Hello,

We run a small group of opticians' shops and want a cat-eye prescription frame under our own label: full rim, sold with clear demonstration lenses. It is a premium article. We expect to sell about 3,000 a year.

The size missing from our range is 51-17-145: lens width, distance between lenses and temple length, within ISO 12870 tolerances (0.5, 0.5 and 2 mm). Our lab cuts base 4 lenses with a 110 degree bevel, and our shops fit them with an ordinary frame warmer.

Our customers' heads measure 145 to 150 mm above the ears. Each side should press with 0.3 to 1 N. Noses run from 20 to 25 degrees frontal angle and 25 to 30 degrees splay, and the nose area must wipe clean of make-up. The front should tilt 6 to 12 degrees from square to the temples. Keep the mass under 25 g. Many customers wear hearing aids, so nothing passing over the ear may be thicker than 2 mm. Even so, the bold look of the front should carry on past the corner of the face. Its pattern must survive repolishing.

People pull frames off with one hand. Spreading the temples 50 mm at the ears must leave no set. Our opticians shape the ends to each head. The temples fold one over the other and stay where they are left. Open, the frame stands steadily on a shelf.

The maker has routers and mills, presses, a small forge, moulding, soldering and polishing, with the usual outside platers, lens houses and suppliers of spectacle fittings.

Regards

The designer's answer:

**What the head and the hand ask**

Two loads size this frame. Worn, it must press with 0.3 to 1 N a side on heads of 145 to 150 mm. Pulled off with one hand, it opens 25 mm a side at the ear and must come back. The first wants a soft spring and the second a strong one. The ear allows only 2 mm of thickness, so the spring has to sit further forward.

**One temple, two materials**

The temple must look as bold as the front at the face and be thin at the ear. A plastic temple with a wire core is the common answer. With a 1.5 mm wire and 0.6 mm of plastic each side it is 2.7 mm thick over the ear, which is too much. An all-metal temple is thin enough, but the front's pattern could only be a surface print there.

So I split it. The first 42 mm is an acetate sleeve, and from there a titanium arm runs on in the same section: a flat inner face, and two outer facets that meet in a ridge. The arm thins to a 1.55 mm neck and ends in a paddle 2.5 mm thick. Inside the sleeve the arm continues as a flat tang, which carries the bending.

The tang is 1.7 mm thick. It is 3.2 mm high at the hinge and tapers to 2 mm near the seam, following the load. I estimate that the temple gives 2.4 mm/N at the ear and each half of the front 9 mm/N, 11.4 together. The 25 mm pull then takes 2.2 N. The worst metal section is at the rear plate screw, where a 1.2 mm hole leaves 2 mm of height: 2.2 N x 94.5 mm / 0.96 mm³ = 216 MPa. Near the seam it is 2.2 x 63 / 0.96 = 144 MPa. Grade 2 titanium yields at 275 MPa, so the plain sections will do. The sum leaves out the notch of the tapped hole: yield and fatigue at its edge must still be worked out, and the tang's head made higher if they fail. A beta alloy would be stronger, but the optician has to bend the neck cold, and grade 2 lets him. The neck yields at about 100 N mm, or 2.4 N on the paddle 42 mm behind it.

The arms are forged from bar in closed dies, with facets, bow and paddle grip pressed in. The neck and tang are milled from stock left on the forging, because our forge does not fill sections under 2 mm, and the shoulder is milled with them. The arms are then tapped, barrel-polished and ion-plated. All that comes before assembly, since acetate softens near 80 °C.

The sleeve could be glued on in two halves, but that leaves seams to open. I make it in one piece with a straight bore, slide it over the tang's head up to the arm's shoulder, and press it shut in a hot die. The tang is narrower behind its head, so the closed sleeve cannot come off forwards, and the shoulder stops it backwards.

**The front, and a curve that must survive the frame warmer**

The pattern has to go right through, so the front is cut from mottled acetate. A moulded front would need tooling for only 3,000 a year, and the sheet's pattern would be lost. Pressing a 4 mm sheet to the curve saves material, but the end pieces reach more than 11 mm back and would need glued blocks. A pressed curve also tends to relax when the rims are warmed. I mill the whole shape from a 12 mm slab, back first, held on tabs, then tumble and polish it.

The face follows a 130 mm sphere for base 4 lenses. The rim is about 3.8 mm front to back at the brow and 3.1 mm at the bottom. The groove is 0.6 mm deep at 110 degrees, 1.6 mm behind the face. The bridge is 5.2 mm high and about 3.7 mm thick. In the one-handed pull it sees 2.2 N x 110 mm / 10.5 mm³ = 23 MPa after the brow bevel, against roughly 40 MPa for acetate.

The demonstration lenses are 1.7 mm acrylic. Their bevel is 0.04 mm oversize all round, so the warmed rim shrinks tight on it.

**Nose**

Adjustable pads on wire arms suit more noses, but make-up collects round the wires and boxes. I choose fixed pads of clear acetate, solvent-welded into a rebate so that their faces run flush out of the rim's nasal wall. They lean 25 degrees, and their crowned faces splay from 10 degrees at the root to 30 at the crest. The price is that an optician can't reset them.

**Hinge and open stop**

I buy a three-leaf spectacle hinge, 3.6 mm high, which suits the 5 mm high joint. A spring hinge adds moving parts, and the frame's own flex already gives the grip. The front half has a waisted anchor, 4.4 x 2.3 x 3.2 mm. Rivets would show on the face; the anchor is sunk hot into an undersize pocket and leaves about 2 mm of acetate ahead of it. The temple half is a 0.7 mm plate lying in a recess of the sleeve, directly on the tang, held by two M1.2 screws. Their ends do show, as two small dots on the sleeve's outer ridge.

The pivot lies 1.7 mm inboard of the sleeve, so on opening the sleeve's end swings against the end piece and stops there. In the one-handed pull that contact takes 2.2 N x 101 mm / 3.6 mm = about 60 N. The anchor's waist has 3.5 mm² of shoulder, so it bears 17 MPa.

I set the stop 2.5 degrees past square, which puts the arms 134 mm apart at the ear. Heads of 145 and 150 mm then feel 5.5 / 11.4 = 0.5 N and 8 / 11.4 = 0.7 N. Opened only to square, the arms would stand 125 mm apart and press a 150 mm head with 1.1 N.

The M1.4 hinge screw threads into the lowest leaf and draws the 0.6 mm top leaf down on the middle one. That friction holds the temple; at 30 N of squeeze I expect about four times the temple's own moment of 2.2 N mm.

**Order of assembly**

Weld in the pads and polish the front. Sink the front hinge halves. Warm the rims and snap in the lenses. Apart from that, press each sleeve onto its arm, lay in the temple hinge half and drive the two plate screws. Last, slide the leaves together and drive the hinge screws from above, setting the friction.

**Check against the brief**

- Size: met. Lenses 50.9 mm wide and 17.1 mm apart; temples 145.4 mm from the hinge screw.
- Lens fit: met on curve and bevel angle. Warm fitting is to be tested.
- Grip: 0.5 to 0.7 N by calculation. The stiffness is an estimate, so to be tested.
- Nose: the pad's angles cover the range. With the temples level, the front's tilt adds to the splay, so the noses asked for meet the crowned face about 2.4 to 3.7 mm from its root, behind its middle but short of the rounded edge. Contact is to be tested on faces. There are no wires or boxes to trap make-up.
- Tilt: met. The temples slope 6.5 degrees and the lens plane leans a further 5, so the front tilts 11.5 degrees. The lean comes from putting the brow foremost. A slope of 8.5 degrees would bring the paddles level with the rim bottoms, but the front would then tilt 13.5 degrees, 1.5 over. The optician can reduce the tilt for the wearer.
- Mass: met at about 19 g, 6 of it in the lenses and 6 in the arms.
- Thickness over the ear: met, 1.85 mm at most from 82 to 114 mm behind the joint.
- Look past the corner of the face, and repolishing: met on the front and sleeves, where the colour goes right through. The arms' colour is a plating and must not be repolished.
- 50 mm spread: 216 MPa in the tang and 23 MPa in the bridge, both under yield, but without the notch at the plate screw. To be tested, because the force rests on the estimated stiffness.
- Shaping to the head: the necks bend by hand, but the optician must hold the arm just ahead of them. Held at the hinge instead, 2.4 N on the paddle makes 2.4 x 123.5 / 0.96 = 309 MPa at the rear plate screw, over yield.
- Folding: met as drawn. The first temple swings 90.85 degrees onto the rim, the second 86.2 onto the first. Staying put is to be tested.
- Standing on a shelf: met. The frame rests on its two rim bottoms and two paddle tips. The tips are drawn about 5 mm higher than the rims, so on the shelf the front settles back 2 degrees and leans forward 3, not the 5 drawn. The weight falls more than 20 mm behind the rim bottoms, well inside the four points.
- ISO 12870: to be tested, including nickel release. Pads and arms are free of nickel, but the hinges are nickel-plated and lie on the inner side. Such hinges are usual in acetate frames, and the limit on nickel release is for parts that stay against the skin, not for the joints.
- Cost: not costed.

The weak spot in rough handling is the anchor: I estimate that it bears about 4 N on the tip of a folded temple. The neck bends first.

design.py (build123d, millimetres) builds the pieces and their assembly, and ends with product, the parts list, where each made piece names the folder of its shop programs. Its other words: bodies: what moves as one, the first standing still; joins: how the copies of a body hold; joints: a tree, each at 0 in the pose drawn; holds_by: the pair that keeps a setting, or hand, or load; lifted: off the floor for this move; stops: copies that meet at the end of a range; order: each copy with the way it comes from, and how far; show: about six seconds of the product at work; yearly: how many are made in a year; spec: the ratings, loads, sizes and flows of such a product.

FILE: design.py
"""Cat-eye eyeglass frame: acetate front, three-leaf hinges, temples of acetate and titanium."""
from functools import cache
from math import cos, radians, sin, sqrt, tan

from build123d import *


HANDS = LEFT, RIGHT = 1, -1  # the way along y from that temple to the nose

# Front: x runs back, y across, z up. Each eye lies on a sphere.
BASE_R = 130  # base curve 4
POLE_Y, POLE_Z = 26, 31  # foremost point of that sphere
RIM_T, RIM_TAPER = 3.6, 2.5  # the back's sphere lies so much lower, which thins the rim downward
BROW_BEVEL, RIM_ROUND = 1.1, 0.4
HALF_W, BRIDGE_X, ARCH_Z = 68, 1, 31  # half the width; crown and underside of the bridge
END_Y, END_TOP, END_BOTTOM, UNDER_R = 67.2, 39, 33.9, 2.8  # corners of the end piece, and the hollow under it
JOINT_X, JOINT_TILT = 11.4, 4  # where the temple butts on the end piece
LUG_ROWS = [(6, 53, 11, 41.5), (10.3, 57.5, 34, 39.3), (12, 59.2, 34.2, 38.6)]  # the rim swells into the end piece: x, inner y, bottom, top
LENS_W, LENS_GAP = 51, 17
NASAL, TEMPORAL = LENS_GAP / 2, LENS_GAP / 2 + LENS_W
# The three outlines (y, z), as seen from ahead
LENS_LINE = [(NASAL, 26), (11.5, 32.2), (20, 35.5), (33, 37.6), (46, 38), (55.5, 36.2), (TEMPORAL, 30), (58.4, 24.3),
             (55.8, 17.2), (51.2, 9.7), (43.8, 4.2), (34, 2.3), (23.8, 4.1), (15.3, 10.2), (10.3, 18.6)]
BROW_LINE = [(0, 36.2), (8, 36.8), (17, 38.4), (29, 40), (42, 40.8), (55, 40.4), (END_Y, END_TOP)]
RIM_LINE = [(62.9, 31.6), (61.3, 24.6), (58.2, 16.4), (53.2, 8.2), (44.8, 2), (34, 0), (22.8, 1.9)]
NOSE_Y, NOSE_Z, NOSE_R, NOSE_LEAN, NOSE_ARC = 8, 16.7, 36, 25, 30  # beside the nose the rim is an arc: its middle, radius, lean and angle
GROOVE_D, GROOVE_X, BEVEL_ANGLE = 0.6, 1.6, 110  # takes the standard 110 degree bevel of lens edgers
LENS_T, LENS_OVER, CREST_CUT = 1.7, 0.04, 0.12  # the bevel is oversize all round, so that the rim grips it

# Nose pads: each stands in a rebate of the rim's back, and its crowned face runs flush out of the rim's wall.
PAD_L, PAD_H, PAD_FOOT, PAD_BACK_ROUND = 17.5, 4.5, 0.8, 0.8
PAD_T, PAD_ROUND, SEAT_X, SEAT_TILT, PAD_GAP = 3, 0.6, 4.6, 2.5, 0.03
PAD_SPLAY, PAD_CROWN_R = 10, 14  # the face leans away from the nose, by 10 degrees at its root and 30 at its crest

# Temples: x runs back from the joint, y inward from the sleeve's inner face, z up from the ridge.
TEMPLE_Z, TEMPLE_SLOPE = 36.5, 6.5
SLEEVE_L, SLEEVE_H, SEAM_H = 42, 5, 3.7
SLEEVE_T, SEAM_T = 3.8, 3.4
SPREAD, BOW_FROM, BOW_R = 2.5, 74, 150  # the temples open past square, and curve in behind the ear
RIDGED = [(1, 0), (1, 0.86), (0.2, 1.14), (-0.6, 0.86), (-0.8, 0.43), (-1, 0)]  # half a section, from inner face to ridge
ROUND = [(4 / 3, 0), (2 / 3, 2 / 3), (0, 4 / 3), (-2 / 3, 2 / 3), (-1, 1 / 3), (-1, 0)]
ARM_ROWS = [  # x, top, bottom, thickness, roundness
    (SLEEVE_L, SEAM_H / 2, -SEAM_H / 2, SEAM_T, 0), (50, 1.7, -1.6, 3.05, 0), (58, 1.5, -1.35, 2.7, 0.05),
    (66, 1.3, -1.15, 2.35, 0.2), (74, 1.05, -0.95, 2, 0.5), (82, 0.85, -0.85, 1.7, 0.85),
    (90, 0.65, -0.9, 1.55, 1), (98, 0.35, -1.2, 1.55, 1), (106, -0.95, -2.55, 1.6, 1), (114, -3.5, -5.35, 1.8, 1),
    (122, -6.5, -9.4, 2.25, 1), (126.5, -8.1, -12.4, 2.4, 1), (130.5, -9.6, -15.4, 2.5, 1)]
TIP_ROWS = [(141.6, -13.75, -15.65, 2.3, 1), (142.2, -14, -15.5, 1.8, 1), (142.5, -14.3, -15.1, 0.9, 1)]
KNURL_PITCH, KNURL_N, KNURL_TURN, KNURL_STEEP = 0.9, 21, 25, 39  # the diamond grip inside the paddle ends where the face turns away so far
PIT_D, PIT_FLOOR = 0.1, 0.2
TANG_T, TANG_W, TANG_ROOT_R, SHOULDER_R = 1.7, 2, 0.5, 0.2  # the spring that grips the head tapers with its load
HEAD_W, HEAD_FROM, HEAD_TO = 3.2, 0.3, 12  # the tang's head
BORE_PLAY, PRESS_IN = 0.05, 0.7  # the sleeve slides on over the head; a hot die then presses its seam end so much lower
PLATE_SCREWS_X = (5.5, 8.5)  # their ends lie flush with the facets

# Stock three-leaf spectacle hinge, 3.6 high, with a sink-in anchor and a screw-on plate; and its screws
PIVOT_X, PIVOT_Y, BARREL_R = 2.3, 1.7, 1.4
TOP_LEAF_T, FORK, NUT_LEAF_T, LEAF_PLAY = 0.6, 1.4, 1.6, 0.01  # the screw squeezes the leaves, whose friction holds the temple
BASE_T, LEAF_RAKE = 0.6, 15
PLATE_W, PLATE_T, PLATE_END, PLATE_R, PLATE_PLAY = 3, 0.7, 10.2, 0.8, 0.02
ANCHOR_W, ANCHOR_H, ANCHOR_L, ANCHOR_R, ANCHOR_LEAD = 4.4, 2.3, 3.2, 0.5, 0.4
WAIST_D, WAIST_FROM, WAIST_TO = 0.3, 1, 2.1
PILOT_INSET, PILOT_R = 0.1, 0.8  # the pocket is milled so much too small; what the hot anchor pushes aside fills its waist
HINGE_SCREW = dict(d=1.4, pitch=0.3, length=3.5, head_d=2.2, head_h=0.7)  # spectacle screw M1.4 x 0.3
PLATE_SCREW = dict(d=1.2, pitch=0.25, length=3.6, head_d=2)  # countersunk spectacle screw M1.2 x 0.25
PIVOT_HOLE, PLATE_HOLE, SCREW_SLOT = 1.43, 1.3, 0.3
FOLD, SECOND_FOLD = 90.85, 86.2  # onto the far rim; onto the first temple

BACK_R, BACK_POLE_Z = BASE_R - RIM_T, POLE_Z - RIM_TAPER
FLANK = tan(radians(BEVEL_ANGLE / 2))
INNER_Y = HALF_W - SLEEVE_T
MITRE = Plane.YZ.rotated((0, JOINT_TILT - TEMPLE_SLOPE, 0))  # the joint, as the temple sees it
HINGE_TOP, HINGE_BOTTOM = FORK / 2 + TOP_LEAF_T, -FORK / 2 - NUT_LEAF_T
LEAF_FOOT = PIVOT_X + BARREL_R / cos(radians(LEAF_RAKE)) + PIVOT_Y * tan(radians(LEAF_RAKE))


def curve_x(y, z, radius=BASE_R, pole_z=POLE_Z):
    return BASE_R - sqrt(radius**2 - (y - POLE_Y) ** 2 - (z - pole_z) ** 2)


def lens_line(inset, count=56):
    """Points round the groove's root, moved toward the middle of the lens."""
    line = Edge.make_spline([Vector(0, y, z) for y, z in LENS_LINE], periodic=True)
    spots = [(line @ (k / count), line % (k / count)) for k in range(count)]
    return [Vector(curve_x(p.Y, p.Z, BASE_R - GROOVE_X), p.Y + inset * t.Z, p.Z - inset * t.Y) for p, t in spots]


def lens_ring(profile):
    """A section (inset, x from the groove's root) run round the lens."""
    loops = [[p + Vector(x, 0, 0) for p in lens_line(inset)] for inset, x in profile]
    rails = [Edge.make_spline(loop, periodic=True, parameters=list(range(len(loop) + 1))) for loop in loops]
    return Solid(Shell([Face.make_surface_from_curves(a, b) for a, b in zip(rails, rails[1:] + rails[:1])])).fix()


def lens_prism(inset):
    with BuildPart() as prism:
        with BuildSketch(Plane.YZ.offset(-1)):
            with BuildLine():
                Spline([(p.Y, p.Z) for p in lens_line(inset)], periodic=True)
            make_face()
        extrude(amount=JOINT_X + 2)
    return prism.part


def dome(radius, pole_z):
    """All that lies behind a face of the front: the eye's sphere, which runs into the bridge."""
    arc = [(y, -sqrt(radius**2 - (y - POLE_Y) ** 2)) for y in (NASAL, POLE_Y, HALF_W + 5)]
    crown = (0, BRIDGE_X - radius)
    with BuildPart() as body:
        with BuildSketch(Plane.YZ.shift_origin((0, 0, pole_z)).offset(BASE_R)):
            with BuildLine():
                eye = ThreePointArc(arc)
                Spline(crown, arc[0], tangents=[(1, 0), eye % 0])
                Polyline(arc[2], (arc[2][0], 0), (0, 0), crown)
            make_face()
        revolve(axis=Axis((BASE_R, 0, pole_z), (0, 1, 0)), revolution_arc=180)
    return body.part


def curved_edges(front):
    return front.faces().filter_by(lambda face: face.geom_type in (GeomType.SPHERE, GeomType.REVOLUTION)).edges()


def handed(part, mirrored):
    return mirror(part, Plane.XZ) if mirrored else part


def anchor():
    """Shank, waist and a head with a lead-in, ahead of the joint."""
    with BuildPart() as body:
        for start, end, less in ((-BASE_T / 3, WAIST_FROM, 0), (WAIST_FROM, WAIST_TO, WAIST_D), (WAIST_TO, ANCHOR_L, 0)):
            with BuildSketch(Plane.YZ.offset(-end)):
                RectangleRounded(ANCHOR_W - 2 * less, ANCHOR_H - 2 * less, ANCHOR_R - less)
            extrude(amount=end - start)
        chamfer(body.edges().group_by(Axis.X)[0], ANCHOR_LEAD)
    return body.part.rotate(Axis.Y, -TEMPLE_SLOPE)


def pilot_pocket():
    with BuildPart() as pocket:
        with BuildSketch(Plane(temple(RIGHT, y=PIVOT_Y).position, x_dir=(0, 1, 0), z_dir=(1, 0, 0))):
            RectangleRounded(ANCHOR_W - 2 * PILOT_INSET, ANCHOR_H - 2 * PILOT_INSET, PILOT_R)
        extrude(amount=ANCHOR_L, both=True)
    return pocket.part


def pad_rebate():
    with BuildPart() as rebate:
        with BuildSketch(Plane.XZ.offset(PAD_GAP)):
            RectangleRounded(PAD_L + 2 * PAD_GAP, 2 * (PAD_T + PAD_GAP), PAD_BACK_ROUND)
        extrude(amount=-PAD_H)
    return pad_place(RIGHT) * rebate.part


def make_front(blank=False):
    """The blank has plain pockets, as before the hinges are sunk in."""
    with BuildPart() as behind:
        add(dome(BACK_R, BACK_POLE_Z))
        for x, y, bottom, top in LUG_ROWS:
            with BuildSketch(Plane.YZ.offset(x)):
                with Locations((y, bottom)):
                    Rectangle(HALF_W + 2 - y, top - bottom, align=Align.MIN)
        loft(ruled=True, mode=Mode.SUBTRACT)
    with BuildPart() as front:
        with BuildSketch(Plane.YZ.offset(-1)):
            with BuildLine():
                Spline(BROW_LINE, tangents=[(1, 0), (1, -0.15)], tangent_scalars=[1, 1])
                end = Polyline(BROW_LINE[-1], (HALF_W, TEMPLE_Z), (END_Y, END_BOTTOM), (RIM_LINE[0][0] + UNDER_R, END_BOTTOM))
                centre = Vector(NOSE_Y, NOSE_Z) + Vector(NOSE_R, 0).rotate(Axis.Z, NOSE_LEAN)
                nose = CenterArc(centre, NOSE_R, 180 + NOSE_LEAN + NOSE_ARC / 2, -NOSE_ARC)
                rim = Spline(*RIM_LINE, nose @ 0, tangents=[(-0.15, -1), nose % 0])
                TangentArc(rim @ 0, end @ 1, tangent=-(rim % 0))
                Spline(nose @ 1, (0, ARCH_Z), tangents=[nose % 1, (-1, 0)])
                Line((0, ARCH_Z), BROW_LINE[0])
            make_face()
        extrude(amount=JOINT_X + 2, dir=(1, 0, 0))
        add(dome(BASE_R, POLE_Z), mode=Mode.INTERSECT)
        chamfer([edge for edge in curved_edges(front) if edge.center().Z > END_BOTTOM + RIM_ROUND], BROW_BEVEL)
        add(behind.part, mode=Mode.SUBTRACT)
        split(bisect_by=Plane(temple(RIGHT) * MITRE.location), keep=Keep.BOTTOM)
        walls = front.faces().filter_by(GeomType.EXTRUSION).edges()
        fillet([edge for edge in curved_edges(front) if edge in walls], RIM_ROUND)
        add(lens_prism(GROOVE_D), mode=Mode.SUBTRACT)
        add(lens_ring([(0, 0), *[(2 * GROOVE_D, way * 2 * GROOVE_D * FLANK) for way in (1, -1)]]), mode=Mode.SUBTRACT)
        add(pad_rebate(), mode=Mode.SUBTRACT)
        add(pilot_pocket() if blank else temple(RIGHT, y=PIVOT_Y) * anchor(), mode=Mode.SUBTRACT)
        mirror(about=Plane.XZ)
    return front.part


def make_lens(hand):
    """A plano demonstration lens with a V edge."""
    reach = 3 * GROOVE_D
    crest, rise = CREST_CUT * FLANK, reach * FLANK
    bevel = [(reach, -rise), (CREST_CUT, -crest), (CREST_CUT, crest), (reach, rise), (-reach, rise), (-reach, -rise)]
    with BuildPart() as lens:
        add(lens_prism(-GROOVE_D))
        with Locations((BASE_R, POLE_Y, POLE_Z)):
            Sphere(BASE_R - GROOVE_X + LENS_T / 2, mode=Mode.INTERSECT)
            Sphere(BASE_R - GROOVE_X - LENS_T / 2, mode=Mode.SUBTRACT)
        add(lens_ring([(inset - LENS_OVER, x) for inset, x in bevel]), mode=Mode.SUBTRACT)
    return handed(lens.part, hand == LEFT)


@cache
def make_pad():
    """A clear D: x along the rim, y up from its seat, z toward the nose."""
    with BuildPart() as pad:
        with BuildSketch(Plane.YZ):
            with BuildLine():
                face = JernArc((0, 0), Vector(1, 0).rotate(Axis.Z, -PAD_SPLAY), PAD_CROWN_R, -25)
                Polyline(face @ 1, ((face @ 1).X, -PAD_T - 1), (0, -PAD_T - 1), face @ 0)
            make_face()
        revolve(axis=Axis((0, 0, -NOSE_R), (0, 1, 0)))
        with BuildSketch() as outline:
            with BuildLine():
                crest = Spline((-PAD_L / 2, PAD_FOOT), (0, PAD_H), (PAD_L / 2, PAD_FOOT), tangents=[(1, 1), (1, -1)])
                Polyline(crest @ 1, (PAD_L / 2, 0), (-PAD_L / 2, 0), crest @ 0)
            make_face()
            fillet(outline.vertices().group_by(Axis.Y)[-1], 1.5 * PAD_BACK_ROUND)
        extrude(amount=PAD_T, both=True, mode=Mode.INTERSECT)
        for side, radius in ((0, PAD_BACK_ROUND), (-1, PAD_ROUND)):
            edges = pad.faces().sort_by(SortBy.AREA)[-2:].sort_by(Axis.Z)[side].edges()
            fillet(edges.filter_by(lambda edge: edge.center().Y > PAD_GAP), radius)
    return pad.part


def section(x, top, bottom, thick, roundness, y):
    """The temple across x: ridged at roundness 0, oval at 1."""
    half = [(a + (c - a) * roundness, b + (d - b) * roundness) for (a, b), (c, d) in zip(RIDGED, ROUND)]
    ring = half[1:] + [(u, -v) for u, v in half[-2::-1]] + half[1:2]
    points = [(x, y + u * thick / 2, (top + bottom + v * (top - bottom)) / 2) for u, v in ring]
    return Face(Wire([Edge.make_bezier(*points[k : k + 3]) for k in range(0, len(points) - 1, 2)]))


def bow(x):
    """y of the arm's middle."""
    return -SEAM_T / 2 + BOW_R - sqrt(BOW_R**2 - max(x - BOW_FROM, 0) ** 2)


def tang_outline():
    root = [(SLEEVE_L - TANG_ROOT_R, TANG_W / 2), (SLEEVE_L, TANG_W / 2 + TANG_ROOT_R)]
    with BuildSketch() as outline:
        with BuildLine():
            Polyline((HEAD_FROM, 0), (HEAD_FROM, HEAD_W / 2), (HEAD_TO, HEAD_W / 2), (SLEEVE_L - 2, TANG_W / 2), root[0])
            RadiusArc(*root, -TANG_ROOT_R)
            Line(root[1], (SLEEVE_L, 0))
            mirror(about=Plane.XZ)
        make_face()
    return outline.sketch


@cache
def tang():
    """Flat and tapered, with a radius all round its root."""
    with BuildPart() as body:
        with BuildSketch(Plane.XZ):
            add(tang_outline())
        extrude(amount=SEAM_T, dir=(0, -1, 0))
        with BuildSketch():
            with Locations([(0, -PLATE_T - TANG_T / 2 + way * (TANG_T + SEAM_T) / 2) for way in (1, -1)]):
                RectangleRounded(2 * SLEEVE_L, SEAM_T, SHOULDER_R)
        extrude(amount=HEAD_W, both=True, mode=Mode.SUBTRACT)
    return body.part


def plate_outline(start=HEAD_FROM, play=0):
    with BuildSketch() as outline:
        with Locations((start, 0)):
            Rectangle(PLATE_END + play - start, PLATE_W + 2 * play, align=(Align.MIN, Align.CENTER))
        fillet(outline.vertices().group_by(Axis.X)[-1], PLATE_R + play)
    return outline.sketch


def make_sleeve(hand, blank=False):
    """One piece of acetate, closed round the tang. The blank has a straight bore, as before it is pressed."""
    ends = (-0.5, SLEEVE_H, SLEEVE_T), (SLEEVE_L, SEAM_H + PRESS_IN * blank, SEAM_T)
    with BuildPart() as sleeve:
        loft([section(x, h / 2, -h / 2, t, 0, -t / 2) for x, h, t in ends])
        split(bisect_by=MITRE)
        with Locations((0, -PLATE_T - TANG_T / 2, 0)):
            if blank:
                Box(3 * SLEEVE_L, TANG_T + BORE_PLAY, HEAD_W + BORE_PLAY, mode=Mode.SUBTRACT)
            else:
                Box(HEAD_TO, TANG_T, HEAD_W, mode=Mode.SUBTRACT)
        if not blank:
            add(tang(), mode=Mode.SUBTRACT)
        with BuildSketch(Plane.XZ):
            add(plate_outline(-1, PLATE_PLAY))
        extrude(amount=PLATE_T, dir=(0, -1, 0), mode=Mode.SUBTRACT)
        with Locations([Plane.XZ.shift_origin((x, 0, 0)) for x in PLATE_SCREWS_X]):
            Hole(PLATE_HOLE / 2)
    return handed(sleeve.part, hand == RIGHT)


def arm_body(rows=ARM_ROWS):
    """Ridged taper, round neck, and paddle with its knurl."""
    x, top, bottom, *_ = rows[-1]
    grid = Plane.XZ.shift_origin((x, 0, (top + bottom) / 2)).offset(-HALF_W).location * Rot(0, 0, KNURL_TURN)
    spots = [(grid * spot).position for spot in GridLocations(KNURL_PITCH, KNURL_PITCH, KNURL_N, KNURL_N)]
    near, far = (KNURL_PITCH - PIT_FLOOR) / 2, (KNURL_PITCH + PIT_FLOOR) / 2
    with BuildPart() as body:
        loft([section(*row, bow(row[0])) for row in rows])
        loft([section(*row, bow(row[0])) for row in rows[-1:] + TIP_ROWS], ruled=True)
        hits = [hit for spot in spots for hit in body.part.find_intersection_points(Axis(spot, (0, -1, 0)))[:1]]
        with Locations([Plane(point, x_dir=normal.cross(grid.x_axis.direction), z_dir=normal) for point, normal in hits if normal.Y > cos(radians(KNURL_STEEP))]):
            Wedge(KNURL_PITCH, 2 * PIT_D, KNURL_PITCH, near, near, far, far, rotation=(-90, 0, 0), mode=Mode.SUBTRACT)
    return body.part


def make_arm(hand):
    with BuildPart() as arm:
        add(tang())
        with Locations([Plane.XZ.shift_origin((x, 0, 0)) for x in PLATE_SCREWS_X]):
            Hole(PLATE_SCREW["d"] / 2)
        add(arm_body())
    return handed(arm.part, hand == RIGHT)


@cache
def make_front_hinge():
    """A fork of two leaves on an anchor; the origin lies on the joint, square ahead of the pivot."""
    with BuildPart() as hinge:
        with BuildSketch(Plane.XY.offset(HINGE_BOTTOM)):
            SlotCenterPoint((0, 0), (PIVOT_X, 0), 2 * BARREL_R)
        extrude(amount=HINGE_TOP - HINGE_BOTTOM)
        split(bisect_by=MITRE)
        with Locations((BASE_T + 2 * BARREL_R, 0, 0)):
            Box(4 * BARREL_R, 4 * BARREL_R, FORK, mode=Mode.SUBTRACT)
        add(anchor().split(MITRE, keep=Keep.BOTTOM))
        with Locations((PIVOT_X, 0, HINGE_TOP)):
            CounterBoreHole(HINGE_SCREW["d"] / 2, PIVOT_HOLE / 2, HINGE_TOP)
    return hinge.part


@cache
def make_temple_hinge():
    """The middle leaf, on a plate that lies on the tang; its countersinks centre it on the screws."""
    with BuildPart() as hinge:
        with BuildSketch(Plane.XZ):
            add(plate_outline())
        extrude(amount=PLATE_T, dir=(0, -1, 0))
        with Locations([Plane((x, 0, 0), z_dir=(0, 1, 0)) for x in PLATE_SCREWS_X]):
            CounterSinkHole(PLATE_HOLE / 2, PLATE_SCREW["head_d"] / 2, counter_sink_angle=90)
        with BuildSketch():
            with BuildLine():
                barrel = CenterArc((PIVOT_X, PIVOT_Y), BARREL_R, LEAF_RAKE, 180 - LEAF_RAKE)
                Polyline(barrel @ 1, (PIVOT_X - BARREL_R, 0), (LEAF_FOOT, 0), barrel @ 0)
            make_face()
            with Locations((PIVOT_X, PIVOT_Y)):
                Circle(PIVOT_HOLE / 2, mode=Mode.SUBTRACT)
        extrude(amount=(FORK - LEAF_PLAY) / 2, both=True)
    return hinge.part


def make_screw(d, pitch, length, head_d, head_h=0):
    """Slotted; countersunk if its head has no height."""
    below = (Align.CENTER, Align.CENTER, Align.MAX)
    with BuildPart() as screw:
        if head_h:
            Cylinder(head_d / 2, head_h, align=(Align.CENTER, Align.CENTER, Align.MIN))
            fillet(screw.edges().sort_by(Axis.Z)[-1], head_h / 2)
        else:
            Cone(d / 2, head_d / 2, (head_d - d) / 2, align=below)
        Cylinder(d / 2, length, align=below)
        with Locations((0, 0, head_h)):
            Box(head_d, SCREW_SLOT, 2 * SCREW_SLOT, mode=Mode.SUBTRACT)
    return screw.part


def temple(hand, x=0, y=0, z=0):
    """A place on that temple."""
    return Location((JOINT_X, -hand * INNER_Y, TEMPLE_Z), (0, TEMPLE_SLOPE, -hand * SPREAD)) * Pos(x, hand * y, z)


def turned(hand, x=0):
    """The same for a piece that serves both temples: on the right it is turned over."""
    return temple(hand, x) * Rot(0 if hand == LEFT else 180, 0, 0)


def pad_place(hand):
    to_nose = Vector(0, hand * cos(radians(NOSE_LEAN)), -sin(radians(NOSE_LEAN)))
    return Plane((SEAT_X + PAD_GAP, -hand * NOSE_Y, NOSE_Z), x_dir=Vector(1, 0, 0).cross(to_nose), z_dir=to_nose).location * Rot(0, 0, -hand * SEAT_TILT)

if __name__ == "__main__":
    hinge_screw, plate_screw = make_screw(**HINGE_SCREW), make_screw(**PLATE_SCREW)
    assembly = Compound(children=[
        Location() * make_front(),  # Front-1
        Location() * make_lens(LEFT),  # Left lens-1
        Location() * make_lens(RIGHT),  # Right lens-1
        *[pad_place(hand) * make_pad() for hand in HANDS],  # Nose pad
        *[temple(hand, y=PIVOT_Y) * make_front_hinge() for hand in HANDS],  # Front hinge
        temple(LEFT) * make_sleeve(LEFT),  # Left sleeve-1
        temple(RIGHT) * make_sleeve(RIGHT),  # Right sleeve-1
        temple(LEFT) * make_arm(LEFT),  # Left arm-1
        temple(RIGHT) * make_arm(RIGHT),  # Right arm-1
        *[turned(hand) * make_temple_hinge() for hand in HANDS],  # Temple hinge
        *[turned(hand, x) * Rot(-90, 0, 0) * plate_screw for hand in HANDS for x in PLATE_SCREWS_X],  # Plate screw
        *[temple(hand, PIVOT_X, PIVOT_Y, HINGE_TOP) * hinge_screw for hand in HANDS],  # Hinge screw
    ])

def along(hand, x, y, z):
    """A direction given along that temple."""
    return list(temple(hand, x, y, z).position - temple(hand).position)


def made(folder, material, finish, **flags):
    return {"folder": folder, "material": material, "finish": finish, **flags}


def bought(name, finish, d, pitch, length, head_d, head_h=0):
    start = 0 if head_h else (d - head_d) / 2
    return {"bought": f"{name} M{d:g}x{length:g}, slotted, with locking patch", "material": "stainless steel 316", "finish": finish,
            "threads": [{"male": True, "d": d, "pitch": pitch, "from": [0, 0, start], "to": [0, 0, -length]}]}


def hinge_half(name, **more):
    return {"bought": f"three-leaf spectacle hinge {HINGE_TOP - HINGE_BOTTOM:g} mm, {name}", "material": "nickel silver", "finish": "nickel", **more}


def temple_copies(side, n):
    """In the order in which they go together."""
    return [f"{side} arm-1", f"{side} sleeve-1", f"Temple hinge-{n}", f"Plate screw-{2 * n - 1}", f"Plate screw-{2 * n}"]


def temple_steps(side, n, hand):
    arm, sleeve, *rest = temple_copies(side, n)
    return [{"group": f"{side} temple", "steps": [{"put": [arm]}, {"put": [sleeve], "from": along(hand, -1, 0, 0), "travel": SLEEVE_L + 5},
                                                  *[{"put": [copy], "from": along(hand, 0, 1, 0), "travel": 10} for copy in rest]]},
            {"put": [f"@{side} temple"], "from": along(hand, 1, 0, 0), "travel": 10},
            {"put": [f"Hinge screw-{n}"], "from": along(hand, 0, 0, 1), "travel": 10}]


SIDES = (("Left", 1, LEFT), ("Right", 2, RIGHT))
TORTOISE = "#2c170b plastic"  # the sheet is mottled brown and amber right through
ANTIQUE_GOLD, BRONZE = "#a39078 metal", "#5a4226 metal"  # ion-plated by a plater after polishing
TITANIUM = "titanium grade 2"
product = {
    "name": "Cat-eye eyeglass frame",
    "yearly": 3000,
    "pieces": {
        "Front": made("front", "acetate", TORTOISE, set=True),
        "Left lens": made("left_lens", "acrylic", "clear"),
        "Right lens": made("right_lens", "acrylic", "clear"),
        "Nose pad": made("nose_pad", "acetate", "clear"),
        "Front hinge": hinge_half("sink-in half", threads=[{"male": False, "d": HINGE_SCREW["d"], "pitch": HINGE_SCREW["pitch"],
                                                            "from": [PIVOT_X, 0, -FORK / 2], "to": [PIVOT_X, 0, HINGE_BOTTOM]}]),
        "Temple hinge": hinge_half("screw-on half"),
        "Left sleeve": made("left_sleeve", "acetate", TORTOISE, set=True),
        "Right sleeve": made("right_sleeve", "acetate", TORTOISE, set=True),
        "Left arm": made("left_arm", TITANIUM, ANTIQUE_GOLD),
        "Right arm": made("right_arm", TITANIUM, ANTIQUE_GOLD),
        "Hinge screw": bought("spectacle hinge screw", "stainless steel", **HINGE_SCREW),
        "Plate screw": bought("countersunk spectacle screw", BRONZE, **PLATE_SCREW),
    },
    "bodies": {"front": ["Front-1"], **{f"{side} temple": temple_copies(side, n) for side, n, _ in SIDES}},
    "joins": [join for side, n, _ in SIDES for join in (
        [f"{side} lens-1", "Front-1", "snap"],  # the rim is warmed, stretched over the bevel and left to shrink
        [f"Nose pad-{n}", "Front-1", "glue"],  # welded with solvent
        [f"Front hinge-{n}", "Front-1", "stake"],  # sunk in hot, and the acetate closes into the waist
        [f"{side} arm-1", f"{side} sleeve-1", "crimp"])],  # pressed shut round the tang in a hot die
    "joints": [{"name": f"{side} fold", "type": "hinge", "on": "front", "moves": f"{side} temple",
                "at": list(temple(hand, PIVOT_X, PIVOT_Y).position), "axis": along(hand, 0, 0, hand), "range": [0, FOLD],
                "holds_by": [f"Front hinge-{n}", f"Temple hinge-{n}"], "lifted": True} for side, n, hand in SIDES],
    "stops": [{"joint": f"{side} fold", "at": at, "between": [f"{side} {piece}-1", "Front-1"]}
              for side, _, _ in SIDES for at, piece in ((0, "sleeve"), (FOLD, "arm"))],
    "order": [{"put": ["Front-1"]},
              {"put": ["Nose pad-1", "Nose pad-2"], "from": [1, 0, 0], "travel": 10},
              *[{"put": [f"Front hinge-{n}"], "from": along(hand, cos(radians(TEMPLE_SLOPE)), 0, sin(radians(TEMPLE_SLOPE))), "travel": 8} for _, n, hand in SIDES],
              {"put": ["Left lens-1", "Right lens-1"], "from": [-1, 0, 0], "travel": 12},
              *[step for side in SIDES for step in temple_steps(*side)]],
    "show": [{"move": {"Left fold": FOLD}, "seconds": 1.5}, {"move": {"Right fold": SECOND_FOLD}, "seconds": 1.5},
             {"move": {"Right fold": 0}, "seconds": 1.5}, {"move": {"Left fold": 0}, "seconds": 1.5}],
    "spec": {"size": [152, 140, 41], "grams": 19},
}
